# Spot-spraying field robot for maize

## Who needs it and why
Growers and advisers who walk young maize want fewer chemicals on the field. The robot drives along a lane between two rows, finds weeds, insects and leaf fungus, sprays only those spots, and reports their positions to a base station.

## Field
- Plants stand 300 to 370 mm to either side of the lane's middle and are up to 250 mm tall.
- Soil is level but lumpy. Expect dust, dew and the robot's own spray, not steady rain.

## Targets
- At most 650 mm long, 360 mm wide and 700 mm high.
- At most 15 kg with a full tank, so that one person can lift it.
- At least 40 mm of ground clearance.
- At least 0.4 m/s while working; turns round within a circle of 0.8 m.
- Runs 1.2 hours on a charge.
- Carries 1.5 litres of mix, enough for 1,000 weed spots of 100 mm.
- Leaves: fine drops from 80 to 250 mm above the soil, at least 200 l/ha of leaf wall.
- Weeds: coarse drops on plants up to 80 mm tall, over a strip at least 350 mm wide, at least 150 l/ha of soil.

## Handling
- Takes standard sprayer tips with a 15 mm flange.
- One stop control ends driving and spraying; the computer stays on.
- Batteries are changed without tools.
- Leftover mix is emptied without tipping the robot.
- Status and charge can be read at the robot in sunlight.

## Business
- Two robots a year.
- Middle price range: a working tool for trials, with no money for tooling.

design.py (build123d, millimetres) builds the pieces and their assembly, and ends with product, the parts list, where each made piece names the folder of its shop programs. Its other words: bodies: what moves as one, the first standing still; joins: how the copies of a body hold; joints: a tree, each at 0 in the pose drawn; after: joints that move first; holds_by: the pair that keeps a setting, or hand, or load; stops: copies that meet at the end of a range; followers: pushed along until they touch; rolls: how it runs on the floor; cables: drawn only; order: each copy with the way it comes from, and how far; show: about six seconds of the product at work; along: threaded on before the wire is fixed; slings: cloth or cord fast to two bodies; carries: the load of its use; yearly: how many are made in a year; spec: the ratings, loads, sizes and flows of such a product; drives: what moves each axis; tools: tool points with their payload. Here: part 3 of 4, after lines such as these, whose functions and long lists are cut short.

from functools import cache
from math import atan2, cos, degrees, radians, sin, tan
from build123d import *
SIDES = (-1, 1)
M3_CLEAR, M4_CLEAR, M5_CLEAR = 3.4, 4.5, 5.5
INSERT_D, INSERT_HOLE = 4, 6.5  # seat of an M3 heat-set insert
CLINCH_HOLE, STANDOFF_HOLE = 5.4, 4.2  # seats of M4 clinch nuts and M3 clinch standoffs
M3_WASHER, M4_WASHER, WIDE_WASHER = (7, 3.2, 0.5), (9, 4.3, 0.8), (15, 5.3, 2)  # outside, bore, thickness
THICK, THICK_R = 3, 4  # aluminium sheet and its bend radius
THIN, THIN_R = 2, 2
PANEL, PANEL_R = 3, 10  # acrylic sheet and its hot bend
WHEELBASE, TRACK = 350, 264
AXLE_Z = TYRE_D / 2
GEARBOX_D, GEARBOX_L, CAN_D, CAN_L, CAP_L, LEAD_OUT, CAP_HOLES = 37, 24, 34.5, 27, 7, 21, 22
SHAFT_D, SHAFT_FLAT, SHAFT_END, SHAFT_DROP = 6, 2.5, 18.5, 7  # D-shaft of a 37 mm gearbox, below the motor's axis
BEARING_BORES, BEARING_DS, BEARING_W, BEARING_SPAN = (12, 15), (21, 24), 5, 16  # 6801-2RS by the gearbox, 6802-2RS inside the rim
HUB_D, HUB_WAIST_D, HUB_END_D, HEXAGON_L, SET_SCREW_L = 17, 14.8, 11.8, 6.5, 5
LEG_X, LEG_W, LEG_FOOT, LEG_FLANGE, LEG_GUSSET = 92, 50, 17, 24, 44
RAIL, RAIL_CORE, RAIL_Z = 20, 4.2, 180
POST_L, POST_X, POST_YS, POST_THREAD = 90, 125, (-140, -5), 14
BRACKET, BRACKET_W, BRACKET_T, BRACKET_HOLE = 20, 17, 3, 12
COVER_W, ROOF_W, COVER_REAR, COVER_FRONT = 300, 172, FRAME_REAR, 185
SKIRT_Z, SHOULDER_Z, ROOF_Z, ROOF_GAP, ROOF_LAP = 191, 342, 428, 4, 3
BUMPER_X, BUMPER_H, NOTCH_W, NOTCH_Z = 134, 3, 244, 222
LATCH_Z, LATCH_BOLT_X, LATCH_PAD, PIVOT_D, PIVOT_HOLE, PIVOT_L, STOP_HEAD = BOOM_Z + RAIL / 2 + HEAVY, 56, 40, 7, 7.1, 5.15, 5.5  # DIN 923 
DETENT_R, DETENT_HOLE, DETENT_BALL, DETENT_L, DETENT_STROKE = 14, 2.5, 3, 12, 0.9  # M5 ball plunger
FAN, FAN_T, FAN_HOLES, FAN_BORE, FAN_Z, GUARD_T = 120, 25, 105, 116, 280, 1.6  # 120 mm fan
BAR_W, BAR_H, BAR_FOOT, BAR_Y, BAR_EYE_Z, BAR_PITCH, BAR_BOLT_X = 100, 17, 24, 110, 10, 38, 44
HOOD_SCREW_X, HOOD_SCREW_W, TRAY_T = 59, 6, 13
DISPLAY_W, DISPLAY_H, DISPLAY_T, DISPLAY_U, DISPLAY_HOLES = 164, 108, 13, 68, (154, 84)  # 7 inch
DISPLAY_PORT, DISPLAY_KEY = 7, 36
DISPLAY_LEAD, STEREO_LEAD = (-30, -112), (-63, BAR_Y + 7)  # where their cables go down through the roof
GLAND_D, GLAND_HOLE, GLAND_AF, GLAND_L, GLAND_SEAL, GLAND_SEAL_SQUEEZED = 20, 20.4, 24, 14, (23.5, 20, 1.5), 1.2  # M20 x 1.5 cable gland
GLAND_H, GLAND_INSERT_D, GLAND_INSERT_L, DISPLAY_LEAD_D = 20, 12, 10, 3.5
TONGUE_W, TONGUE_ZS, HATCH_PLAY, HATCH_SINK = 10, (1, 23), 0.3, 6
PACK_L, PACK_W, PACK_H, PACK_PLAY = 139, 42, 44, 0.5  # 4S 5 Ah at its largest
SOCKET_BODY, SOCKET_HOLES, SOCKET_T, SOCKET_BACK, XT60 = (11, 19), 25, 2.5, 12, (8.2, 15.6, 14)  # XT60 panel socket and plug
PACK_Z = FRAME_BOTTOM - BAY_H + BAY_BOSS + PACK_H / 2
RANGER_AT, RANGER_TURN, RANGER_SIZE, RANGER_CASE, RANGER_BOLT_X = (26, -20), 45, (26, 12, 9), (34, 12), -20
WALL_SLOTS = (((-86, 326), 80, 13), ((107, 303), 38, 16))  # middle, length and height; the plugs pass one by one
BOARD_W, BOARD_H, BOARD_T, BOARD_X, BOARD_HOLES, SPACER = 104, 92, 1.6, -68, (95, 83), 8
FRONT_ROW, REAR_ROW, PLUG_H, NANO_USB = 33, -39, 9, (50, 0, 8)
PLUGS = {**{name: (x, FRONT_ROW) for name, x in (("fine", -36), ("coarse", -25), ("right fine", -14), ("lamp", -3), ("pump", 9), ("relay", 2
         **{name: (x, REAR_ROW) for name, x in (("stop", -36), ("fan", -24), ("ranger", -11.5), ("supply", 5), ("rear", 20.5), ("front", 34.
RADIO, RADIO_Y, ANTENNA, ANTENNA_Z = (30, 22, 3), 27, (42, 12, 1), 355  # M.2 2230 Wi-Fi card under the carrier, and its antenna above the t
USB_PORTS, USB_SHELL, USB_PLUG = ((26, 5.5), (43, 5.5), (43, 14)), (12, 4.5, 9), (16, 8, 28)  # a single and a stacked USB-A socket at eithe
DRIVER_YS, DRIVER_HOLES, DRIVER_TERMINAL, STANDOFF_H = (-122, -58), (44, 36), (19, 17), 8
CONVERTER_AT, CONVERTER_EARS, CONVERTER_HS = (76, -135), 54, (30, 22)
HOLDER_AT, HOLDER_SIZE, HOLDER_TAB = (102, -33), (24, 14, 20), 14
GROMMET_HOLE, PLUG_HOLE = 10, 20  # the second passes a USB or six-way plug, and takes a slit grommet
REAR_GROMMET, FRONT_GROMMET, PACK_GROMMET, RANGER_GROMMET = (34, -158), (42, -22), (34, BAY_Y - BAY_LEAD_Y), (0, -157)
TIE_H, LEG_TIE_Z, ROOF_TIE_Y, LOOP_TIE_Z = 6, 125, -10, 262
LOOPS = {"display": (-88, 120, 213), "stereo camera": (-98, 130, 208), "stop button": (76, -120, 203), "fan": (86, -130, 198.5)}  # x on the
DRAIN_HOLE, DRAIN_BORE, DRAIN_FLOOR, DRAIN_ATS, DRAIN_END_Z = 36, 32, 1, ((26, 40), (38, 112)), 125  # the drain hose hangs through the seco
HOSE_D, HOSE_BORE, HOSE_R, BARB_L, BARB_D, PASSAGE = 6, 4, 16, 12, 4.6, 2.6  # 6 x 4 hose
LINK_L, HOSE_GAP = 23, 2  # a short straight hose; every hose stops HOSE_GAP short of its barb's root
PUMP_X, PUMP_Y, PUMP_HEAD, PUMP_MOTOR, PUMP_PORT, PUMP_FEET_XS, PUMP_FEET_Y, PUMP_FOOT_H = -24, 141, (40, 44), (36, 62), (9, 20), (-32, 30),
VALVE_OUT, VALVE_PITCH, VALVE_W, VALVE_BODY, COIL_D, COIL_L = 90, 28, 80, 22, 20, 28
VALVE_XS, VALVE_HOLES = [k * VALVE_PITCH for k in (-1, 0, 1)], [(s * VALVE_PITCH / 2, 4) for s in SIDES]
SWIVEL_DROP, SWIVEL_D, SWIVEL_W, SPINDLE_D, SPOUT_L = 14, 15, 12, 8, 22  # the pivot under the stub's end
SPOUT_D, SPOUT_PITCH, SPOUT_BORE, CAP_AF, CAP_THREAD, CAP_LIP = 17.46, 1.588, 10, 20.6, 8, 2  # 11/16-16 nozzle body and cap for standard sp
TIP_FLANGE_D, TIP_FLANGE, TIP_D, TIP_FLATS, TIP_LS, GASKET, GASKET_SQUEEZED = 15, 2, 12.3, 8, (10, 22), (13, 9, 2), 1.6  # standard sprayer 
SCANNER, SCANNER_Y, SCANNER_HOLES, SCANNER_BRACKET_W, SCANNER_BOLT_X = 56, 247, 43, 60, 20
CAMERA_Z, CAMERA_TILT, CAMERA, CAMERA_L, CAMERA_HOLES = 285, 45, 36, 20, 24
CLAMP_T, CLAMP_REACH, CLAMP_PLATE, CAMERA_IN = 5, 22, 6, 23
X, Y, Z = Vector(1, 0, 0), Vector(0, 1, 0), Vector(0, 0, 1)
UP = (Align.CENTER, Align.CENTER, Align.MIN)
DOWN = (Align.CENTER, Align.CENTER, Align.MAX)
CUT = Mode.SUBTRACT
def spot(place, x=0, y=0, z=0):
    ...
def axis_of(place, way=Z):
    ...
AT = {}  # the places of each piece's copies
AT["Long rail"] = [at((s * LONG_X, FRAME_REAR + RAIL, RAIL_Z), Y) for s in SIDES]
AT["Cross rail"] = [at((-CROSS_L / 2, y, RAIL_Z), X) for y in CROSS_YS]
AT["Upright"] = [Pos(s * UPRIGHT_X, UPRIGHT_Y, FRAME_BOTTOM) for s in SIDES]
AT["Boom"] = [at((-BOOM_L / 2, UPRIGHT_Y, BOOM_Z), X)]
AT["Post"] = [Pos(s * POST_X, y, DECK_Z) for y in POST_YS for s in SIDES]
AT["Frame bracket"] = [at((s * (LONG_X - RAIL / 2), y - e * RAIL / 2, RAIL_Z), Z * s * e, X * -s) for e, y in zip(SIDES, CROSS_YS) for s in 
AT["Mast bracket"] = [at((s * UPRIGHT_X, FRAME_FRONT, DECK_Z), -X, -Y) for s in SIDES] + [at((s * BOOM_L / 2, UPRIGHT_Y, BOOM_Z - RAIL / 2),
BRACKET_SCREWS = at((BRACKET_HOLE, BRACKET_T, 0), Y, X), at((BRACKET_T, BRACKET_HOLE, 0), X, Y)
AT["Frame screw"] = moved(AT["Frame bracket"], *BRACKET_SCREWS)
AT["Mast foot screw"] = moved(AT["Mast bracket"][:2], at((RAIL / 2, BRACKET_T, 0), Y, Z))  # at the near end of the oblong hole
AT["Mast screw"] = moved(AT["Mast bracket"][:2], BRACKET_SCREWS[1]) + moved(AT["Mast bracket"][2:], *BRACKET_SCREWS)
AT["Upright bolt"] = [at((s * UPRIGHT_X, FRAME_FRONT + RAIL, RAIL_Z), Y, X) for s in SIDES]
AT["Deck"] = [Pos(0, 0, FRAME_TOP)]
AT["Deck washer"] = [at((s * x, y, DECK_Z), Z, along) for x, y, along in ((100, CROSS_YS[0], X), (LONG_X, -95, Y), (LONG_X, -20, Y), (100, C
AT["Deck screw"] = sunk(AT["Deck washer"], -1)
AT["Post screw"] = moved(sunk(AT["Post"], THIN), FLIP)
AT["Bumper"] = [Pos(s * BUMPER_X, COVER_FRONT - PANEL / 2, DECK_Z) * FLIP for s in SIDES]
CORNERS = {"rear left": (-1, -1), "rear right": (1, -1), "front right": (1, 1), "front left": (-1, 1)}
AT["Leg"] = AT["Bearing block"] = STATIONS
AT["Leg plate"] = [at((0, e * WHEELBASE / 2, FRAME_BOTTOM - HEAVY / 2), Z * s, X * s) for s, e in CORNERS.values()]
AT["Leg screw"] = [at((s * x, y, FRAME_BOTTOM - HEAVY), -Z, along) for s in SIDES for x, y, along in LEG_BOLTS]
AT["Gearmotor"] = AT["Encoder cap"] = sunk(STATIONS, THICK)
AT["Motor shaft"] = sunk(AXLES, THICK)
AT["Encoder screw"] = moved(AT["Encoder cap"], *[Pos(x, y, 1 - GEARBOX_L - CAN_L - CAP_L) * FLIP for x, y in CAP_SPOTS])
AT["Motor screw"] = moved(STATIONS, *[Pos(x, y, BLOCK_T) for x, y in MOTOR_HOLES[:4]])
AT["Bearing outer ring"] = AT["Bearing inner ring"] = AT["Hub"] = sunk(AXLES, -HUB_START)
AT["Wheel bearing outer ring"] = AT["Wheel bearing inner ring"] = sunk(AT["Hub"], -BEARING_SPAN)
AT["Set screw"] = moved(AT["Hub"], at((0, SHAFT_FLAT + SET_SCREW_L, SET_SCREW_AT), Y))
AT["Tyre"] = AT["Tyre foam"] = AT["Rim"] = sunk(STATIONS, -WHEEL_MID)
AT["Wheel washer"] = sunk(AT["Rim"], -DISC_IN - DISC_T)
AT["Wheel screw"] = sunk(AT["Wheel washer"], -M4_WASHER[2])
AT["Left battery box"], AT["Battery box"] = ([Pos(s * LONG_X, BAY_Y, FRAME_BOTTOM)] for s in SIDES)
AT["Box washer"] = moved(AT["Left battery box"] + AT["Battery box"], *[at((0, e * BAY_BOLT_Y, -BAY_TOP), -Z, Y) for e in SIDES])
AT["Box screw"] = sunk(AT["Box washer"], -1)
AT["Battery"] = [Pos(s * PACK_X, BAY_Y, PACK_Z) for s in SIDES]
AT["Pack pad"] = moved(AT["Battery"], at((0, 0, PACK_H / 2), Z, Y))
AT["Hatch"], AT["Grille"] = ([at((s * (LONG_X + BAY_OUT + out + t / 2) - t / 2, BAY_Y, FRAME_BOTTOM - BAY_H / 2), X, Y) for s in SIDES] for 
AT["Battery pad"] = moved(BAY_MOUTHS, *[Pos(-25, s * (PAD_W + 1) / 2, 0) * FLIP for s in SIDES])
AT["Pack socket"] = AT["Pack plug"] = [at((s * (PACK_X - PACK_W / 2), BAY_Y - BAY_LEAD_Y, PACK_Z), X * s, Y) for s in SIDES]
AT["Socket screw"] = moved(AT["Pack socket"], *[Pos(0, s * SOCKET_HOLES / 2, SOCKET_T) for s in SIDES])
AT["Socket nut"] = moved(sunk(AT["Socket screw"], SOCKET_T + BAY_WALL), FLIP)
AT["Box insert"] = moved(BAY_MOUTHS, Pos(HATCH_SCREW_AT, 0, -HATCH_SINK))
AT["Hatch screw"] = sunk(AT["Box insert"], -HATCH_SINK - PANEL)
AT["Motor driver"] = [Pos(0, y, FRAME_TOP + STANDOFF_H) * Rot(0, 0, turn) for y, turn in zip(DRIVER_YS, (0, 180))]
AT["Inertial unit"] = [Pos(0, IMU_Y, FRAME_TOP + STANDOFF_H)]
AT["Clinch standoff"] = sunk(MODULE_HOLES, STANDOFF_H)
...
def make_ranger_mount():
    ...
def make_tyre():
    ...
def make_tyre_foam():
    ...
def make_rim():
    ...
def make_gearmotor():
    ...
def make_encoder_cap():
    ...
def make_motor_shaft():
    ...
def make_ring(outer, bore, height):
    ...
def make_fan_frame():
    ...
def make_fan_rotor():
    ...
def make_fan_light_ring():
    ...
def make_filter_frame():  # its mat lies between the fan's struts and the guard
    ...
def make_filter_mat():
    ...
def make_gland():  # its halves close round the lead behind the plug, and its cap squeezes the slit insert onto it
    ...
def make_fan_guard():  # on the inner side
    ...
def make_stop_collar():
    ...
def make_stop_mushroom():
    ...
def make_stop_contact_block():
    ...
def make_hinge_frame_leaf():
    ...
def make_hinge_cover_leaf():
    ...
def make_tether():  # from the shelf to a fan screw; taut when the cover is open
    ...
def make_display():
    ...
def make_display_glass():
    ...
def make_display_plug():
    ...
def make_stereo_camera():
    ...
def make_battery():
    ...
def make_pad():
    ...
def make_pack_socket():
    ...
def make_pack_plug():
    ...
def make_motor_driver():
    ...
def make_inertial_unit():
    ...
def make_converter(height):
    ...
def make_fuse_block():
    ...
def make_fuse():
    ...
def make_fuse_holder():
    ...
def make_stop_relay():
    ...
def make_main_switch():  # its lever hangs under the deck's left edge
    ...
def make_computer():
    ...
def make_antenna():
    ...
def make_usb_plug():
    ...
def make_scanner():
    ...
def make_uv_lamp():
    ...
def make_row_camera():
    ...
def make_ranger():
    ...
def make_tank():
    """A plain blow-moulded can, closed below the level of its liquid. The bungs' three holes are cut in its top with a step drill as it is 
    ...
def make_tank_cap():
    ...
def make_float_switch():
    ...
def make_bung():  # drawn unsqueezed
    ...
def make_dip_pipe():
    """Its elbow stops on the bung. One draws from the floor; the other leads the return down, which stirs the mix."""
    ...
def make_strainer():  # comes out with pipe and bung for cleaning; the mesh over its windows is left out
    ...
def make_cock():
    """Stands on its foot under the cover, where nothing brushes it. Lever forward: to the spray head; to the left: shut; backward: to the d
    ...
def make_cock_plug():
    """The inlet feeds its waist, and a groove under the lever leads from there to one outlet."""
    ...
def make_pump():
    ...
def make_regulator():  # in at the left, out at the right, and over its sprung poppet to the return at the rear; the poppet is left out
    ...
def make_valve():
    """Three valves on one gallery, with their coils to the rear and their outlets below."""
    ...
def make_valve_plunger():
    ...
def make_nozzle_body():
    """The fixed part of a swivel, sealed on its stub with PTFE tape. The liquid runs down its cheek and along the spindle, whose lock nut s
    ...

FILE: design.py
def make_nozzle_swivel():  # its two O-rings are left out
    with BuildPart() as swivel:
        rod((0, -SWIVEL_W / 2, 0), Y, SWIVEL_D, SWIVEL_W)
        rod((0, 0, 0), -Z, 10, SPOUT_L / 2)
        rod((0, 0, -SPOUT_L / 2), -Z, SPOUT_D, SPOUT_L / 2)  # 11/16-16
        rod((0, -SWIVEL_W / 2, 0), Y, SPINDLE_D + 0.06, SWIVEL_W, CUT)
        rod((0, -2, 0), Y, SPINDLE_D + 5, 4, CUT)  # gallery round the spindle
        rod((0, 0, 0), -Z, 3, SPOUT_L, CUT)
        rod((0, 0, -SPOUT_L), Z, SPOUT_BORE, CAP_THREAD, CUT)
        rod((0, 0, -SPOUT_L), Z, GASKET[0] + 0.4, GASKET_SQUEEZED, CUT)
    return swivel.part


def make_nozzle(orifice, length):
    """Held by its flats, with the fan across the row, while the cap clamps its flange on the spout's rim."""
    with BuildPart() as nozzle:
        rod((0, 0, 0), -Z, TIP_FLANGE_D, TIP_FLANGE)
        rod((0, 0, 0), -Z, TIP_D, length)
        for s in SIDES:
            block((-TIP_D, TIP_D), (s * TIP_FLATS / 2, s * TIP_D), (-length, 4 - length), CUT)
        holes([Pos(0, 0)], 5, length - 3)
        holes([Pos(0, 0)], orifice, length)
        block((-TIP_D, TIP_D), (-orifice / 2 - 0.1, orifice / 2 + 0.1), (-length, 2 - length), CUT)
    return nozzle.part


def make_nozzle_cap():
    depth = CAP_THREAD + TIP_FLANGE
    with BuildPart() as cap:
        extrude(hexagon(CAP_AF), -depth - CAP_LIP)
        holes([Pos(0, 0)], SPOUT_D, CAP_THREAD + 1)  # 11/16-16
        holes([Pos(0, 0)], TIP_FLANGE_D + 0.8, depth)
        holes([Pos(0, 0)], TIP_D + 0.3, depth + CAP_LIP)
    return cap.part


def make_hose(name):
    way = [p - HOSES[name][0] for p in HOSES[name]]
    with BuildPart() as hose:
        with BuildLine() as path:
            FilletPolyline(*way, radius=HOSE_R)
        with BuildSketch(Plane(origin=way[0], z_dir=way[1])):
            Circle(HOSE_D / 2)
            Circle(HOSE_BORE / 2, mode=CUT)
        sweep(path=path.wire())
    return hose.part


def make_hose_clip():  # as crimped
    with BuildPart() as clip:
        Cylinder(HOSE_D / 2 + 0.5, 5, align=UP)
        block((-1.5, 1.5), (0, HOSE_D / 2 + 2.5), (0, 5))
        Cylinder(HOSE_D / 2 - 0.15, 5, align=UP, mode=CUT)
    return clip.part


# ---------------------------------------------------------------- bought: fasteners
HEADS = {"ISO7380": {2.5: (4.7, 1.35, 1.5), 3: (5.7, 1.65, 2), 4: (7.6, 2.2, 2.5), 5: (9.5, 2.75, 3)}, "ISO4762": {3: (5.5, 3, 2.5), 4: (7, 4, 3)}}  # head's diameter and height, key
NUTS = {3: (5.5, 2.4, 4), 4: (7, 3.2, 5), 12: (16, 3, 3), GLAND_D: (GLAND_AF, 5, 5)}  # across flats, height, height with nylon collar


@cache
def make_screw(standard, d, length):
    head, high, key = HEADS[standard][d]
    crown = [(head / 2, 0.15 * high), (0.45 * head, 0.4 * high), (0.2 * head + 0.1, high)] if standard == "ISO7380" else [(head / 2, 0.9 * high), (0.45 * head, high)]
    with BuildPart() as screw:
        revolve(half_section((0, -length), (0.38 * d, -length), (d / 2, 0.12 * d - length), (d / 2, 0), (head / 2, 0), *crown, (0, high)), Axis.Z)
        extrude(hexagon(key, high), -0.55 * high, mode=CUT)
    return screw.part


def make_set_screw():
    with BuildPart() as screw:
        revolve(half_section((0, -SET_SCREW_L), (1.55, -SET_SCREW_L), (2, 0.5 - SET_SCREW_L), (2, 0), (0, 0)), Axis.Z)
        extrude(hexagon(2), -2, mode=CUT)
    return screw.part


def make_latch_screw():
    with BuildPart() as screw:
        revolve(half_section((0, -PIVOT_L - 7), (2, -PIVOT_L - 7), (2.5, -PIVOT_L - 6.5), (2.5, -PIVOT_L), (PIVOT_D / 2, -PIVOT_L), (PIVOT_D / 2, 0), (5.5, 0), (5.5, 2.7), (0, 2.7)), Axis.Z)
        block((-6, 6), (-0.6, 0.6), (1.4, 2.7), CUT)
    return screw.part


def make_detent():
    with BuildPart() as plunger:
        rod((0, 0, -0.2), -Z, 5, DETENT_L)
        holes([Pos(0, 0)], DETENT_BALL + 0.06, DETENT_BALL + 0.3)
        extrude(hexagon(2.5, -0.2 - DETENT_L), 2, mode=CUT)
    return plunger.part


def make_detent_ball():
    with BuildPart() as ball:
        with Locations((0, 0, -(DETENT_BALL ** 2 - DETENT_HOLE ** 2) ** 0.5 / 2)):
            Sphere(DETENT_BALL / 2)
    return ball.part


def make_hatch_screw():  # its waist runs free in the hatch's thread
    waist = PANEL + HATCH_SINK
    with BuildPart() as screw:
        revolve(half_section((0, -waist - 5), (1.15, -waist - 5), (1.5, -waist - 4.6), (1.5, -waist), (1.1, -waist + 0.4), (1.1, 0), (4, 0), (4, 3), (6, 3), (6, 7), (0, 7)), Axis.Z)
    return screw.part


@cache
def make_nut(d, nylon=False):
    af, high, collar = NUTS[d]
    with BuildPart() as nut:
        extrude(hexagon(af), high)
        if nylon:
            Cylinder(0.47 * af, collar, align=UP)
        Cylinder(d / 2, collar, align=UP, mode=CUT)
    return nut.part


@cache
def make_insert():
    with BuildPart() as insert:
        revolve(half_section((1.5, -5), (INSERT_D / 2, -5), (INSERT_D / 2, 0), (1.5, 0)), Axis.Z)
    return insert.part


@cache
def make_clinch_nut():
    with BuildPart() as nut:
        revolve(half_section((2, -0.9), (CLINCH_HOLE / 2, -0.9), (CLINCH_HOLE / 2, 0), (3.95, 0), (3.95, 2), (2, 2)), Axis.Z)
    return nut.part


@cache
def make_slot_nut(d):
    """For slot 6; z = 0 is the profile's face."""
    half = [(2.9, -5.2), (5, -3.1), (5, -1.8), (2.95, -1.8), (2.95, -0.6)]
    with BuildPart() as nut:
        with BuildSketch(Plane.YZ):
            Polygon(*half, *[(-y, z) for y, z in half[::-1]], align=None)
        extrude(amount=5, both=True)
        holes([Pos(0, 0)], d, 6)
    return nut.part


@cache
def make_corner_bracket():
    with BuildPart() as bracket:
        with BuildSketch():
            Polygon((0, 0), (BRACKET, 0), (BRACKET, BRACKET_T), (BRACKET_T, BRACKET), (0, BRACKET), align=None)
        extrude(amount=BRACKET_W / 2, both=True)
        block((BRACKET_T, BRACKET), (BRACKET_T, BRACKET), (2 - BRACKET_W / 2, BRACKET_W / 2 - 2), CUT)
        for screw in BRACKET_SCREWS:
            with BuildSketch(Plane(screw)):
                with Locations((-1, 0)):
                    SlotCenterToCenter(2, M5_CLEAR)
            extrude(amount=-BRACKET_T, mode=CUT)
    return bracket.part


def make_board_spacer():
    with BuildPart() as spacer:
        extrude(hexagon(5.5), SPACER)
        rod((0, 0, 0), -Z, 3, 6)
        holes([Pos(0, 0, SPACER)], 3, 6)
    return spacer.part


def make_grommet(hole, bore, wall, slit=False):
    r = hole / 2
    with BuildPart() as grommet:
        revolve(half_section((bore / 2, -wall - 1.5), (r + 1, -wall - 1.5), (r + 1, -wall), (r, -wall), (r, 0), (r + 2, 0), (r + 2, 1.5), (bore / 2, 1.5)), Axis.Z)
        if slit:
            block((-0.1, 0.1), (0, hole), (-wall - 1.5, 1.5), CUT)
    return grommet.part


def make_cable_tie():
    with BuildPart() as tie:
        Box(14, 9, 1.5, align=UP)
        Box(4, 3, TIE_H, align=UP)
        rod((-2, 0, TIE_H), X, 7, 4)
        rod((-2, 0, TIE_H), X, 5, 4, CUT)
    return tie.part


def make_bumper():
    with BuildPart() as bumper:
        Cone(4.2, 5, BUMPER_H, align=DOWN)
    return bumper.part


SCREWS = {
    ("ISO7380", 5, 8): ("Frame screw", "Mast screw", "Deck screw", "Lamp bracket screw"),
    ("ISO7380", 5, 10): ("Leg screw", "Mast foot screw", "Box screw", "Clamp screw", "Ranger screw", "Wall screw", "Scanner bracket screw", "Latch base screw", "Spray bracket screw"),
    ("ISO7380", 5, 12): ("Post screw",),
    ("ISO7380", 5, 16): ("Shelf screw",),
    ("ISO7380", 5, 25): ("Upright bolt",),
    ("ISO7380", 4, 8): ("Ear screw",),
    ("ISO7380", 4, 10): ("Tether screw", "Pedestal screw", "Hinge foot screw"),
    ("ISO7380", 4, 16): ("Hinge screw", "Strap screw", "Regulator screw", "Cock screw"),
    ("ISO7380", 4, 20): ("Pump screw",),
    ("ISO7380", 4, 40): ("Fan screw",),
    ("ISO7380", 3, 6): ("Module screw", "Board screw", "Stereo screw"),
    ("ISO7380", 3, 8): ("Cover screw", "Hood screw", "Scanner screw", "Valve screw"),
    ("ISO7380", 3, 10): ("Bar screw", "Camera screw", "Socket screw"),
    ("ISO7380", 3, 12): ("Shield screw",),
    ("ISO7380", 2.5, 10): ("Encoder screw",),
    ("ISO4762", 3, 5): ("Latch stop",),
    ("ISO4762", 3, 10): ("Lamp screw",),
    ("ISO4762", 3, 16): ("Motor screw",),
    ("ISO4762", 3, 20): ("Display screw",),
    ("ISO4762", 4, 12): ("Wheel screw",),
}
SCREW = {name: size for size, names in SCREWS.items() for name in names}

def placed(name, piece):
    return [place * piece for place in AT[name]]


if __name__ == "__main__":
    assembly = Compound(children=[
        *placed("Long rail", make_long_rail()),  # Long rail
        *placed("Cross rail", make_cross_rail()),  # Cross rail
        *placed("Upright", make_upright()),  # Upright
        *placed("Boom", make_boom()),  # Boom
        *placed("Post", make_post()),  # Post
        *placed("Deck", make_deck()),  # Deck
        *placed("Leg", make_leg()),  # Leg
        *placed("Leg plate", make_leg_plate()),  # Leg plate
        *placed("Bearing block", make_bearing_block()),  # Bearing block
        *placed("Hub", make_hub()),  # Hub
        *placed("Gearmotor", make_gearmotor()),  # Gearmotor
        *placed("Encoder cap", make_encoder_cap()),  # Encoder cap
        *placed("Motor shaft", make_motor_shaft()),  # Motor shaft
        *placed("Bearing outer ring", make_ring(BEARING_DS[0], BEARING_BORES[0] + 3, BEARING_W)),  # Bearing outer ring
        *placed("Bearing inner ring", make_ring(BEARING_BORES[0] + 2.9, BEARING_BORES[0], BEARING_W)),  # Bearing inner ring
        *placed("Wheel bearing outer ring", make_ring(BEARING_DS[1], BEARING_BORES[1] + 3, BEARING_W)),  # Wheel bearing outer ring
        *placed("Wheel bearing inner ring", make_ring(BEARING_BORES[1] + 2.9, BEARING_BORES[1], BEARING_W)),  # Wheel bearing inner ring
        *placed("Tyre", make_tyre()),  # Tyre
        *placed("Tyre foam", make_tyre_foam()),  # Tyre foam
        *placed("Rim", make_rim()),  # Rim
        *placed("Rear panel", make_rear_panel()),  # Rear panel
        *placed("Front panel", make_front_panel()),  # Front panel
        *placed("Side panel", make_side_panel()),  # Side panel
        *placed("Roof", make_roof()),  # Roof
        *placed("Roof rib", make_roof_rib()),  # Roof rib
        *placed("Roof seal", make_roof_seal()),  # Roof seal
        *placed("End seal", make_end_seal()),  # End seal
        *placed("Latch", make_latch()),  # Latch
        *placed("Latch screw", make_latch_screw()),  # Latch screw
        *placed("Latch base", make_latch_base()),  # Latch base
        *placed("Detent", make_detent()),  # Detent
        *placed("Detent ball", make_detent_ball()),  # Detent ball
        *placed("Roof block", make_roof_block()),  # Roof block
        *placed("Shoulder block", make_shoulder_block()),  # Shoulder block
        *placed("Foot block", make_foot_block()),  # Foot block
        *placed("Hinge frame leaf", make_hinge_frame_leaf()),  # Hinge frame leaf
        *placed("Hinge cover leaf", make_hinge_cover_leaf()),  # Hinge cover leaf
        *placed("Fan frame", make_fan_frame()),  # Fan frame
        *placed("Fan rotor", make_fan_rotor()),  # Fan rotor
        *placed("Fan light ring", make_fan_light_ring()),  # Fan light ring
        *placed("Filter frame", make_filter_frame()),  # Filter frame
        *placed("Filter mat", make_filter_mat()),  # Filter mat
        *placed("Fan guard", make_fan_guard()),  # Fan guard
        *placed("Tether", make_tether()),  # Tether
        *placed("Tether screw", make_screw(*SCREW["Tether screw"])),  # Tether screw
        *placed("Tether nut", make_nut(4, True)),  # Tether nut
        *placed("Stop collar", make_stop_collar()),  # Stop collar
        *placed("Stop mushroom", make_stop_mushroom()),  # Stop mushroom
        *placed("Stop contact block", make_stop_contact_block()),  # Stop contact block
        *placed("Camera bar", make_camera_bar()),  # Camera bar
        *placed("Stereo camera", make_stereo_camera()),  # Stereo camera
        *placed("Pedestal", make_pedestal()),  # Pedestal
        *placed("Pedestal seal", make_pedestal_seal()),  # Pedestal seal
        *placed("Gland", make_gland()),  # Gland
        *placed("Gland insert", make_ring(GLAND_INSERT_D, DISPLAY_LEAD_D, GLAND_INSERT_L)),  # Gland insert
        *placed("Gland seal", make_ring(*GLAND_SEAL)),  # Gland seal
        *placed("Gland nut", make_nut(GLAND_D)),  # Gland nut
        *placed("Display tray", make_display_tray()),  # Display tray
        *placed("Hood", make_hood()),  # Hood
        *placed("Display", make_display()),  # Display
        *placed("Display glass", make_display_glass()),  # Display glass
        *placed("Display plug", make_display_plug()),  # Display plug
        *placed("Battery box", make_battery_box()),  # Battery box
        *placed("Left battery box", make_left_battery_box()),  # Left battery box
        *placed("Hatch", make_hatch()),  # Hatch
        *placed("Grille", make_grille()),  # Grille
        *placed("Battery", make_battery()),  # Battery
        *placed("Battery pad", make_pad()),  # Battery pad
        *placed("Pack pad", make_pad()),  # Pack pad
        *placed("Pack socket", make_pack_socket()),  # Pack socket
        *placed("Pack plug", make_pack_plug()),  # Pack plug
        *placed("Socket screw", make_screw(*SCREW["Socket screw"])),  # Socket screw
        *placed("Socket nut", make_nut(3, True)),  # Socket nut
        *placed("Shelf", make_shelf()),  # Shelf
        *placed("Splash wall", make_splash_wall()),  # Splash wall
        *placed("Control board", make_control_board()),  # Control board
        *placed("Computer", make_computer()),  # Computer
        *placed("Antenna", make_antenna()),  # Antenna
        *placed("USB plug", make_usb_plug()),  # USB plug
        *placed("Motor driver", make_motor_driver()),  # Motor driver
        *placed("Inertial unit", make_inertial_unit()),  # Inertial unit
        *placed("12 V converter", make_converter(CONVERTER_HS[0])),  # 12 V converter
        *placed("5 V converter", make_converter(CONVERTER_HS[1])),  # 5 V converter
        *placed("Fuse block", make_fuse_block()),  # Fuse block
        *placed("Fuse", make_fuse()),  # Fuse
        *placed("Fuse holder", make_fuse_holder()),  # Fuse holder
        *placed("Sense fuse", make_fuse()),  # Sense fuse
        *placed("Stop relay", make_stop_relay()),  # Stop relay
        *placed("Main switch", make_main_switch()),  # Main switch
        *placed("Tank cradle", make_tank_cradle()),  # Tank cradle
        *placed("Tank strap", make_tank_strap()),  # Tank strap
        *placed("Tank", make_tank()),  # Tank
        *placed("Tank cap", make_tank_cap()),  # Tank cap
        *placed("Float switch", make_float_switch()),  # Float switch
        *placed("Float bung", make_bung()),  # Float bung
        *placed("Pipe bung", make_bung()),  # Pipe bung
        *placed("Dip pipe", make_dip_pipe()),  # Dip pipe
        *placed("Tank pad", make_pad()),  # Tank pad
        *placed("Cock", make_cock()),  # Cock
        *placed("Cock plug", make_cock_plug()),  # Cock plug
        *placed("Strainer", make_strainer()),  # Strainer
        *placed("Pump", make_pump()),  # Pump
        *placed("Pump foot", make_ring(10, M4_CLEAR, PUMP_FOOT_H)),  # Pump foot
        *placed("Regulator", make_regulator()),  # Regulator
        *placed("Spray bracket", make_spray_bracket()),  # Spray bracket
        *placed("Valve", make_valve()),  # Valve
        *placed("Valve plunger", make_valve_plunger()),  # Valve plunger
        *placed("Nozzle body", make_nozzle_body()),  # Nozzle body
        *placed("Nozzle swivel", make_nozzle_swivel()),  # Nozzle swivel
        *placed("Fine nozzle", make_nozzle(0.5, TIP_LS[0])),  # Fine nozzle
        *placed("Coarse nozzle", make_nozzle(1, TIP_LS[1])),  # Coarse nozzle
        *placed("Nozzle gasket", make_ring(*GASKET)),  # Nozzle gasket
        *placed("Nozzle cap", make_nozzle_cap()),  # Nozzle cap
        *placed("Suction hose", make_hose("Suction hose")),  # Suction hose
        *placed("Pressure hose", make_hose("Pressure hose")),  # Pressure hose
        *placed("Return hose", make_hose("Return hose")),  # Return hose
        *placed("Drain hose", make_hose("Drain hose")),  # Drain hose
        *placed("Regulator hose", make_ring(HOSE_D, HOSE_BORE, LINK_L)),  # Regulator hose
        *placed("Cock hose", make_ring(HOSE_D, HOSE_BORE, LINK_L)),  # Cock hose
        *placed("Hose clip", make_hose_clip()),  # Hose clip
        *placed("Scanner bracket", make_scanner_bracket()),  # Scanner bracket
        *placed("Scanner", make_scanner()),  # Scanner
        *placed("Lamp bracket", make_lamp_bracket()),  # Lamp bracket
        *placed("Lamp shield", make_lamp_shield()),  # Lamp shield
        *placed("UV lamp", make_uv_lamp()),  # UV lamp
        *placed("Camera clamp", make_camera_clamp()),  # Camera clamp
        *placed("Row camera", make_row_camera()),  # Row camera
        *placed("Ranger mount", make_ranger_mount()),  # Ranger mount
        *placed("Ranger", make_ranger()),  # Ranger
        *placed("Frame bracket", make_corner_bracket()),  # Frame bracket
        *placed("Mast bracket", make_corner_bracket()),  # Mast bracket
        *placed("Grommet", make_grommet(GROMMET_HOLE, 6.4, THIN)),  # Grommet
        *placed("Slit grommet", make_grommet(PLUG_HOLE, 4.5, THIN, slit=True)),  # Slit grommet
        *placed("Drain grommet", make_grommet(DRAIN_HOLE, DRAIN_BORE, THIN + DRAIN_FLOOR)),  # Drain grommet
        *placed("Cover grommet", make_grommet(PLUG_HOLE, 3, PANEL, slit=True)),  # Cover grommet
        *placed("Frame tie", make_cable_tie()),  # Frame tie
        *placed("Cover tie", make_cable_tie()),  # Cover tie
        *placed("Bumper", make_bumper()),  # Bumper
        *placed("Board spacer", make_board_spacer()),  # Board spacer
        *placed("Clinch standoff", make_ring(STANDOFF_HOLE, 3, STANDOFF_H)),  # Clinch standoff
        *placed("Deck nut", make_clinch_nut()),  # Deck nut
        *placed("Pedestal nut", make_clinch_nut()),  # Pedestal nut
        *placed("Cover insert", make_insert()),  # Cover insert
        *placed("Box insert", make_insert()),  # Box insert
        *placed("Tray insert", make_insert()),  # Tray insert
        *placed("Long rail nut", make_slot_nut(5)),  # Long rail nut
        *placed("Cross rail nut", make_slot_nut(5)),  # Cross rail nut
        *placed("Upright nut", make_slot_nut(5)),  # Upright nut
        *placed("Boom nut", make_slot_nut(5)),  # Boom nut
        *placed("Post nut", make_slot_nut(5)),  # Post nut
        *placed("Hinge slot nut", make_slot_nut(4)),  # Hinge slot nut
        *placed("Switch nut", make_nut(12)),  # Switch nut
        *placed("Spacer nut", make_nut(3)),  # Spacer nut
        *placed("Lamp nut", make_nut(3, True)),  # Lamp nut
        *placed("Bar nut", make_nut(3, True)),  # Bar nut
        *placed("Fan nut", make_nut(4, True)),  # Fan nut
        *placed("Hinge nut", make_nut(4, True)),  # Hinge nut
        *placed("Deck washer", make_ring(10, 5.3, 1)),  # Deck washer
        *placed("Box washer", make_ring(10, 5.3, 1)),  # Box washer
        *placed("Wheel washer", make_ring(*M4_WASHER)),  # Wheel washer
        *placed("Hinge washer", make_ring(*M4_WASHER)),  # Hinge washer
        *placed("Pedestal washer", make_ring(*M4_WASHER)),  # Pedestal washer
        *placed("Cover washer", make_ring(*M3_WASHER)),  # Cover washer
        *placed("Fan washer", make_ring(*M4_WASHER)),  # Fan washer
        *placed("Shelf washer", make_ring(*WIDE_WASHER)),  # Shelf washer
        *placed("Wall washer", make_ring(*WIDE_WASHER)),  # Wall washer
        *placed("Spray bracket washer", make_ring(*WIDE_WASHER)),  # Spray bracket washer
        *placed("Set screw", make_set_screw()),  # Set screw
        *placed("Frame screw", make_screw(*SCREW["Frame screw"])),  # Frame screw
        *placed("Mast screw", make_screw(*SCREW["Mast screw"])),  # Mast screw
        *placed("Mast foot screw", make_screw(*SCREW["Mast foot screw"])),  # Mast foot screw
        *placed("Leg screw", make_screw(*SCREW["Leg screw"])),  # Leg screw
        *placed("Deck screw", make_screw(*SCREW["Deck screw"])),  # Deck screw
        *placed("Wall screw", make_screw(*SCREW["Wall screw"])),  # Wall screw
        *placed("Spray bracket screw", make_screw(*SCREW["Spray bracket screw"])),  # Spray bracket screw
        *placed("Scanner bracket screw", make_screw(*SCREW["Scanner bracket screw"])),  # Scanner bracket screw
        *placed("Box screw", make_screw(*SCREW["Box screw"])),  # Box screw
        *placed("Clamp screw", make_screw(*SCREW["Clamp screw"])),  # Clamp screw
        *placed("Ranger screw", make_screw(*SCREW["Ranger screw"])),  # Ranger screw
        *placed("Post screw", make_screw(*SCREW["Post screw"])),  # Post screw
        *placed("Shelf screw", make_screw(*SCREW["Shelf screw"])),  # Shelf screw
        *placed("Upright bolt", make_screw(*SCREW["Upright bolt"])),  # Upright bolt
        *placed("Ear screw", make_screw(*SCREW["Ear screw"])),  # Ear screw
        *placed("Strap screw", make_screw(*SCREW["Strap screw"])),  # Strap screw
        *placed("Pedestal screw", make_screw(*SCREW["Pedestal screw"])),  # Pedestal screw
        *placed("Hinge foot screw", make_screw(*SCREW["Hinge foot screw"])),  # Hinge foot screw
        *placed("Pump screw", make_screw(*SCREW["Pump screw"])),  # Pump screw
        *placed("Hinge screw", make_screw(*SCREW["Hinge screw"])),  # Hinge screw
        *placed("Fan screw", make_screw(*SCREW["Fan screw"])),  # Fan screw
        *placed("Module screw", make_screw(*SCREW["Module screw"])),  # Module screw
        *placed("Board screw", make_screw(*SCREW["Board screw"])),  # Board screw
        *placed("Stereo screw", make_screw(*SCREW["Stereo screw"])),  # Stereo screw
        *placed("Cover screw", make_screw(*SCREW["Cover screw"])),  # Cover screw
        *placed("Hatch screw", make_hatch_screw()),  # Hatch screw
        *placed("Hood screw", make_screw(*SCREW["Hood screw"])),  # Hood screw
        *placed("Camera screw", make_screw(*SCREW["Camera screw"])),  # Camera screw
        *placed("Bar screw", make_screw(*SCREW["Bar screw"])),  # Bar screw
        *placed("Scanner screw", make_screw(*SCREW["Scanner screw"])),  # Scanner screw
        *placed("Motor screw", make_screw(*SCREW["Motor screw"])),  # Motor screw
        *placed("Lamp screw", make_screw(*SCREW["Lamp screw"])),  # Lamp screw
        *placed("Display screw", make_screw(*SCREW["Display screw"])),  # Display screw
        *placed("Wheel screw", make_screw(*SCREW["Wheel screw"])),  # Wheel screw
        *placed("Encoder screw", make_screw(*SCREW["Encoder screw"])),  # Encoder screw
        *placed("Valve screw", make_screw(*SCREW["Valve screw"])),  # Valve screw
        *placed("Regulator screw", make_screw(*SCREW["Regulator screw"])),  # Regulator screw
        *placed("Cock screw", make_screw(*SCREW["Cock screw"])),  # Cock screw
        *placed("Lamp bracket screw", make_screw(*SCREW["Lamp bracket screw"])),  # Lamp bracket screw
        *placed("Shield screw", make_screw(*SCREW["Shield screw"])),  # Shield screw
        *placed("Latch base screw", make_screw(*SCREW["Latch base screw"])),  # Latch base screw
        *placed("Latch stop", make_screw(*SCREW["Latch stop"])),  # Latch stop
    ])

# ---------------------------------------------------------------- wiring
def run(body, d, corners):
    """Points and directions along straights between the corners, which are rounded to 3.3 cable diameters."""
    points = [Vector(p) for p in corners]
    ways = [(b - a).normalized() for a, b in zip(points, points[1:])]
    marks = [(points[0], ways[0])]
    for p, a, b in zip(points[1:], ways, ways[1:]):
        back = 3.3 * d * tan(radians(a.get_angle(b) / 2))
        marks += [(p - a * back, a), (p + b * back, b)]
    marks.append((points[-1], ways[-1]))
    return [[body, [round(v, 2) for v in p], [round(v, 3) for v in way]] for k, (p, way) in enumerate(marks) if k == 0 or (p - marks[k - 1][0]).length > 0.5]


def cable(name, d, colour, *corners, on_cover=()):
    return {"name": name, "d": d, "finish": colour + " rubber", "through": (run("cover", d, on_cover) if on_cover else []) + run("frame", d, corners)}

def on(piece, x=0, y=0, z=0, copy=0):
    return spot(AT[piece][copy], x, y, z)


def level(point, z):
    return Vector(point.X, point.Y, z)


def arch(start, z, end):
    """Up from one terminal, across at height z, and down into another."""
    return start, level(start, z), level(end, z), end


def plug(name, pin=0):
    return on("Control board", PLUGS[name][0] + 2 * pin, PLUGS[name][1], BOARD_T + PLUG_H)


def up_slot(start, low, slot, high, end):
    """From a terminal on the deck, through the shelf's slot, to a plug on the control board."""
    return *arch(start, low, Vector(*slot, 0))[:3], *arch(Vector(*slot, 0), high, end)[1:]


def motor_cable(name):
    (s, e), (x, y) = CORNERS[name], REAR_GROMMET if CORNERS[name][1] < 0 else FRONT_GROMMET
    cap, axle = LEG_X - THICK - GEARBOX_L - CAN_L, e * WHEELBASE / 2
    outlet, riser = AXLE_Z + SHAFT_DROP + LEAD_OUT, LEG_X - THICK - TIE_H
    terminal = on("Motor driver", -s * e * DRIVER_TERMINAL[0], 0, 12, copy=e > 0)
    climb = [(s * cap, axle, outlet), (s * riser, axle, outlet), (s * riser, axle, 156)]
    along = [(s * x, y, 156)] if e < 0 else [(s * 44, axle, 156), (s * 44, axle - 40, 156), (s * 50, 105, 172), (s * 50, 10, 172), (s * x, y, 172)]
    return cable(name + " motor and encoder", 4, "black", *climb, *along, *arch(Vector(s * x, y, 0), 226, terminal)[1:])


def pack_leads(name, copy, switch, high, bar):
    """From the pack to its plug; from the socket, plus to the main switch and minus to the minus bar."""
    s, (x, y), leads = SIDES[copy], PACK_GROMMET, []
    for pole, colour, k in (("plus", "red", -1), ("minus", "black", 1)):
        start, z, riser = on("Battery", s * 11, -PACK_L / 2, 3.6 * k, copy), PACK_Z + 3.6 * k, Vector(s * (x + 1.55 * k), y, 0)
        stud = minus_bar(bar)
        onward = arch(riser, high, switch)[1:] if k < 0 else [level(riser, stud.Z), *[(riser.X, stud.Y, stud.Z)] * copy, stud]
        leads += [cable(f"{name} {pole} to plug", 3, colour, start, (start.X, y, z), level(on("Pack plug", z=XT60[2], copy=copy), z)),
                  cable(f"{name} {pole}", 3, colour, level(on("Pack socket", z=-SOCKET_BACK, copy=copy), z), level(riser, z), *onward)]
    return leads


def minus_bar(y):
    return on("Fuse block", 18, y, 23)


def driver_leads(name, copy, relay, bar):
    plus, minus = (on("Motor driver", 0, DRIVER_TERMINAL[1], 12, copy) + X * x for x in (3, -3))
    return [cable(name + " plus", 2.4, "red", *arch(relay, 234, plus)), cable(name + " minus", 2.4, "black", minus, level(minus, 219), minus_bar(bar) + X * 14, minus_bar(bar))]


def forward(name, lane, pin=0):
    """From a plug on the control board through the splash wall, and along the tank's left side."""
    start, z = plug(name, pin), WALL_SLOTS[0][0][1]
    return start, level(start, z), (lane, -5, z), (lane, 100, z)


def usb(k):
    return on("USB plug", z=USB_PLUG[2], copy=k)


def out_front(lane, y):
    """Down over the tray, and out through the notch of the front panel."""
    return (lane, 166, 250), (lane, 166, LEAD_Z), (lane, y, LEAD_Z)


def usb_forward(k, lane, y):
    """From the computer through the splash wall, and along the tank's right side."""
    start = usb(3 + k)
    return start, (start.X, 118, start.Z), *out_front(lane, y)


def camera_cable(name, k, lane, y, copy):
    end, x = CAMERA_OUT[copy], SIDES[copy] * 60
    return cable(name, 3, "black", *usb_forward(k, lane, y), (lane, y, 238), (x, y, 238), (x, y, end.Z), (x, end.Y, end.Z), end)


def valve_cable(name, k):
    """Up behind the boom and over it, with slack for raising the head."""
    lane, x, coil = -117 + 4.5 * k, -72 + 5 * k, on("Valve", VALVE_XS[k], -18 - 8 * k, (VALVE_BODY + COIL_D) / 2)
    return cable(name + " valve", 3, "blue", *forward(name, lane), *out_front(lane, 191), (x, 191, 379), (x, coil.Y, 379), level(coil, 379), coil)


def pump_lead(name, colour, pin):
    lane = -96 + 2 * pin
    tag = on("Pump", lane - PUMP_X, 0, (PUMP_HEAD[1] + PUMP_MOTOR[0]) / 2)
    return cable("pump " + name, 2.2, colour, *forward("pump", lane, pin), level(tag, 280), tag)


def over_hinge(name, d, colour, on_cover, on_frame, pin=0, top=None):
    """Tied to the rear panel and to a rear post on the other side, with a slack loop along the hinge line between."""
    (a, b, z), side = LOOPS[name], 1 if LOOPS[name][0] > 0 else -1
    near_y, far_y = COVER_REAR + PANEL + TIE_H + 1.15 * pin, POST_YS[0] - RAIL / 2 - TIE_H + 1.15 * pin
    down = [(a, near_y, LOOP_TIE_Z + 18), (a, near_y, z), (side * FAN / 2, near_y, z)]
    up = [(-side * 100, far_y - 14, z), (b, far_y - 14, z), (b, far_y, LOOP_TIE_Z - 16), (b, far_y, top or on_frame[0].Z)]
    return cable(name + {0: "", 1: " feed", -1: " return"}[pin], d, colour, *up, *on_frame, on_cover=[*on_cover, *down])


def stop_lead(colour, pin):
    tag, socket = on("Stop contact block", 15, 8 * pin, 24), plug("stop", -2 * pin)
    return over_hinge("stop button", 2.2, colour, [tag, (LOOPS["stop button"][0], tag.Y + 2 * pin, tag.Z)], [level(socket, 326 - 2 * pin), socket], pin)


def rear_usb(k, behind):
    return usb(k) - Y * behind, usb(k)


LEAD_Z, NANO_OUT = 214, on("Control board", *NANO_USB)
SWITCH_IN, SWITCH_OUT = ([on("Main switch", x, y, 22) for x in (6, -6)] for y in (-10, 10))
FUSE_IN, FUSE_OUT = [on("Fuse block", x, 22, 26) for x in (-13, 8)], [on("Fuse block", 12, y, 26) for y in (2, -11, -24)]
CAMERA_OUT = [on("Camera clamp", CLAMP_REACH + CAMERA_L / 2, 0, CAMERA_IN + CAMERA / 2, k) for k in (0, 1)]
RANGER_OUT, LAMP_IN = on("Ranger", 0, -RANGER_SIZE[1] / 2, -5), on("UV lamp", -34, 8, 6)
SCANNER_OUT = on("Scanner", z=14) + X * SCANNER / 2
RADIO_OUT, ANTENNA_IN = on("Computer", 0, RADIO_Y + RADIO[1] / 2, -RADIO[2] / 2), on("Antenna", z=ANTENNA[2])
DISPLAY_OUT, DISPLAY_LOOP = on("Display plug", 0, 0, 28), [spot(PLATE, -DISPLAY_W / 2 - 40, DISPLAY_U + DISPLAY_PORT, w) for w in (TRAY_T + DISPLAY_T / 2, -10)]
STEREO_OUT, ROOF_RUN_Z = on("Stereo camera", -38, 0, STEREO_LEAD[1] - BAR_Y - THIN), ROOF_Z - PANEL - TIE_H

# Rails
#   Drive 14.8 V: right pack (40 A protection) -> XT60 -> main switch pole 1 -> 15 A fuse -> stop relay (40 A) -> two motor drivers, which hold each motor to 3.2 A (3 N m),
#     12.8 A in all, and cut it off after 2 s at that limit. Row work takes about 35 W, so the pack lasts 1.7 h. A 1 A fuse beside the relay guards this rail's thin lead to the control board.
#   12 V, 8 A: left pack -> XT60 -> pole 2 -> 10 A fuse -> 12 V converter -> control board (J1), which feeds the fan (J9, 0.2 A) and the Arduino Nano, each through a 0.5 A PTC fuse.
#   Stopped 12 V: control board (J2) -> closed contact of the stop button (10 A) -> pump, valves, lamp, relay coil, precharge and, divided to 4.9 V, the drivers' enable inputs.
#     3.9 A with everything on and 5.7 A at a start: the pump has no pressure switch, and the Nano ramps it up over 0.3 s, which keeps it under 3.5 A.
#   5 V, 5 A: left pack -> pole 2 -> 5 A fuse -> 5 V converter -> computer, whose USB ports feed display, cameras and scanner, and whose Wi-Fi card sends the finds to the base.
#     Both converters take about 48 W with the pump on a third of the time, so the left pack lasts 1.2 h.
#   Both packs, both drivers and both converters return to the fuse block's minus bar.
# Wires: single cores of 2.5 mm2 (3 across) as far as the relay and the 1 A fuse, 1.5 mm2 (2.4) to each driver, 0.75 mm2 (2.2) to pump and stop button and for the left pack's voltage,
#   and 0.33 mm2 (1.6) for the drive rail's; every other cable holds all the leads of its load, those of the motors at 0.5 mm2, those of the converters at 0.75,
#   and those of valves, lamp and relay at 0.33 (AWG 22), the most that a JST XH contact takes.
# Loads
#   Rear motors and their encoders: Motor driver-1 (2 x 7.5 A, duty held to 12 V), serial and enable on J11. Front ones: Motor driver-2, J12.
#   Low-side switches of the control board, each load behind a PTC fuse of its own: coarse valve J3 and fine valves J4 and J14 (0.4 A each; fuses 0.75 A), lamp J5 (0.8 A; 1.25 A),
#     pump J6 (1.7 A; 2.6 A), relay coil J8 (0.15 A; 0.5 A). Each trips at twice its rating, which its track, plug and lead bear.
#   Inputs of the control board: float switch J7, ranger J10, inertial unit J13, the stopped rail, the drive rail on pin 3 of J8, which also precharges the drivers, and the left pack on pin 4 of J1.
#   The screen shows both packs. At 14.4 V on either it warns, at 14 V spraying ends and the robot returns, and at 13.2 V the computer shuts down.
#   The stop button drops the relay and, apart from it, the drivers' enable, as well as spray and lamp; the computer stays on. The restart is given on the screen,
#   and is refused if the drive rail stayed up. Supply, stop loop, relay and fan each have a plug that fits no other socket.
CABLES = [
    *[motor_cable(name) for name in CORNERS],
    *pack_leads("drive pack", 1, SWITCH_IN[0], 270, 14),
    *pack_leads("logic pack", 0, SWITCH_IN[1], 256, -15),
    cable("switch to drive fuse", 3, "red", *arch(SWITCH_OUT[0], 248, FUSE_IN[1])),
    cable("switch to converter fuses", 3, "red", *arch(SWITCH_OUT[1], 236, FUSE_IN[0])),
    cable("fuse to relay", 3, "red", *arch(FUSE_OUT[0], 244, on("Stop relay", 8, 8, 26))),
    *driver_leads("rear driver", 0, on("Stop relay", -8, -8, 26), -28),
    *driver_leads("front driver", 1, on("Stop relay", -8, 1, 26), -22),
    cable("fuse to 12 V converter", 3.5, "red", *arch(FUSE_OUT[2], 240, on("12 V converter", -12, 14, CONVERTER_HS[0]))),
    cable("fuse to 5 V converter", 3.5, "red", *arch(FUSE_OUT[1], 249, on("5 V converter", 12, 14, CONVERTER_HS[1]))),
    cable("12 V to control board", 3.5, "yellow", *up_slot(on("12 V converter", 12, 14, CONVERTER_HS[0]), 262, (-3, -120), 334, plug("supply", -2))),
    cable("left pack voltage", 2.2, "red", *up_slot(on("12 V converter", -12, 10, CONVERTER_HS[0]), 273, (-4, -127), 329, plug("supply", 3))),
    cable("5 V to computer", 3.5, "yellow", *arch(on("5 V converter", -12, 14, CONVERTER_HS[1]), 262, Vector(4, -92, 0))[:3], (4, -92, on("Computer", z=7).Z), on("Computer", -50, -14, 7)),
    cable("relay coil", 3, "blue", *up_slot(on("Stop relay", 8, -8, 26), 276, (4, -48), 327, plug("relay", -0.6))),
    cable("relay to sense fuse", 3, "red", *arch(on("Stop relay", -8, 8, 26), 234, on("Fuse holder", 9, -4.5, HOLDER_SIZE[2]))),
    cable("drive rail voltage", 1.6, "red", *up_slot(on("Fuse holder", -9, -4.5, HOLDER_SIZE[2]), 256, (4, -34), 321, plug("relay", 1.25))),
    cable("rear driver serial", 2.5, "grey", *up_slot(on("Motor driver", 0, -DRIVER_TERMINAL[1], 12, 0), 270, (5, -114), 324, plug("rear"))),
    cable("front driver serial", 2.5, "grey", *up_slot(on("Motor driver", 0, -DRIVER_TERMINAL[1], 12, 1), 256, (-5, -100), 316, plug("front"))),
    cable("inertial unit", 2.5, "grey", *up_slot(on("Inertial unit", 0, -4, 9), 266, (-5, -42), 315, plug("imu"))),
    cable("Nano USB", 3, "black", NANO_OUT, NANO_OUT + X * 35, level(NANO_OUT + X * 35, 334), level(usb(0) - Y * 14, 334), *rear_usb(0, 14)),  # straight for the 25 mm of its mini-B plug
    cable("ranger", 2.5, "black", RANGER_OUT, level(RANGER_OUT, 160), (*RANGER_GROMMET, 160), *arch(Vector(*RANGER_GROMMET, 0), 318, plug("ranger"))[1:]),
    *[valve_cable(name, k) for k, name in enumerate(("fine", "coarse", "right fine"))],
    cable("lamp", 3, "blue", *forward("lamp", -103.5), *out_front(-103.5, 204), (-68, 204, 252), (-68, LAMP_IN.Y, 252), (-68, LAMP_IN.Y, LAMP_IN.Z), LAMP_IN),
    pump_lead("plus", "red", -1), pump_lead("minus", "black", 1),
    cable("float switch", 2.5, "grey", *arch(plug("float"), WALL_SLOTS[0][0][1] + 4, on("Float switch", z=3))),
    camera_cable("left camera", 0, 104, 191, 0), camera_cable("right camera", 2, 110, 198, 1),
    cable("scanner", 3, "black", *usb_forward(1, 116, 204), level(SCANNER_OUT + X * 32, LEAD_Z), SCANNER_OUT + X * 32, SCANNER_OUT),
    over_hinge("display", DISPLAY_LEAD_D, "black", [DISPLAY_OUT, *DISPLAY_LOOP, (*DISPLAY_LEAD, DISPLAY_LOOP[1].Z), (*DISPLAY_LEAD, 398), (-66, -168, 392), (LOOPS["display"][0], -186, 360)], rear_usb(1, 16), top=LOOP_TIE_Z + 10),
    over_hinge("stereo camera", 3, "black", [STEREO_OUT, (*STEREO_LEAD, STEREO_OUT.Z), (*STEREO_LEAD, 410), *[(STEREO_LEAD[0], y, z) for y, z in ((60, ROOF_RUN_Z), (-80, ROOF_RUN_Z), (-130, 405))],
                                             (LOOPS["stereo camera"][0], -186, 366)], rear_usb(2, 24), top=LOOP_TIE_Z + 10),
    stop_lead("orange", -1), stop_lead("red", 1),
    over_hinge("fan", 2.5, "black", [on("Fan frame", FAN / 2, -40, 19), (LOOPS["fan"][0], -173, FAN_Z + 40)], [level(plug("fan"), 318), plug("fan")]),
    cable("antenna", 1.4, "grey", RADIO_OUT, level(ANTENNA_IN - Y * 12, RADIO_OUT.Z), ANTENNA_IN - Y * 12, ANTENNA_IN),
]


# ---------------------------------------------------------------- product
def all_of(*pieces):
    return [f"{piece}-{k + 1}" for piece in pieces for k in range(len(AT[piece]))]


def made(name, material, finish, **more):
    return {name: {"folder": name.lower().replace(" ", "_"), "material": material, "finish": finish, **more}}


def bought(name, what, finish="steel", material=None, grams=None, **more):
    return {name: {"bought": what, "finish": finish, **({"material": material} if material else {}), **({"grams": grams} if grams else {}), **more}}


def tapped(d, pitch, spots, start, end, male=False):
    return [{"male": male, "d": d, "pitch": pitch, "from": [x, y, start], "to": [x, y, end]} for x, y in spots]


def put(copies, way, travel):
    return {"put": list(copies), "from": [round(v, 5) for v in way], "travel": travel}


def fit(piece, travel=20, way=Z, only=None, partners=()):
    """Steps that bring the piece's copies along their own axis; partners are the other parts of the same unit."""
    steps = {}
    for k, place in enumerate(AT[piece]):
        if only is None or only(k, place):
            step = tuple(round(v, 5) + 0.0 for v in axis_of(place, way))
            steps.setdefault((step, k if partners else 0), []).extend(f"{name}-{k + 1}" for name in (piece, *partners))
    return [put(copies, step, travel) for (step, _), copies in steps.items()]


def near(piece, fastener):
    """Each copy of the fastener with the nearest copy of the piece."""
    return [(f"{fastener}-{k + 1}", f"{piece}-{min(range(len(AT[piece])), key=lambda i: (AT[piece][i].position - p.position).length) + 1}") for k, p in enumerate(AT[fastener])]


AL, PROFILE, ACRYLIC, ASA = "aluminium 5052-H32", "aluminium 6063-T6", "acrylic", "ASA"
GLOSS, MATT, BLACK = "#08080a gloss plastic", "#1c2029 matt plastic", "black plastic"
GEARMOTOR = "DC gear motor 37 mm 12 V 1:150 70 rpm, rated 1.3 N m, stall 4.3 N m 4.5 A, with Hall encoder"
WHEEL, COOLER, STOP = "off-road wheel 130 x 60, 12 mm hexagon", "fan 120 x 25 with brushless motor 12 V 2 W and light ring", "emergency stop button 22 mm, twist release"
HINGE, SCREEN, SOLENOID = "profile hinge 36 x 38", "touch display 7 inch 5 V 3 W, USB-C", "bank of three solenoid valves 12 V 5 W each, normally closed, 4 mm inlet barb, R1/4 outlets, FKM seats"
COCK, SWIVEL = "three-way plug cock 6 bar with mounting foot and 4 mm barbs", "single swivel nozzle body with lock nut, Rp1/4 to 11/16-16"
FILTER, GLAND = "fan filter 120 mm with washable open-cell mat", "split cable gland M20 x 1.5, IP66, with slit insert for a 3.5 mm lead"
HOSE, PLUNGER = "PU hose 6 x 4", "sprung ball plunger M5 x 12, 7 to 13 N"
ORIGIN, A2 = [(0, 0)], ("stainless steel", "stainless steel 304")
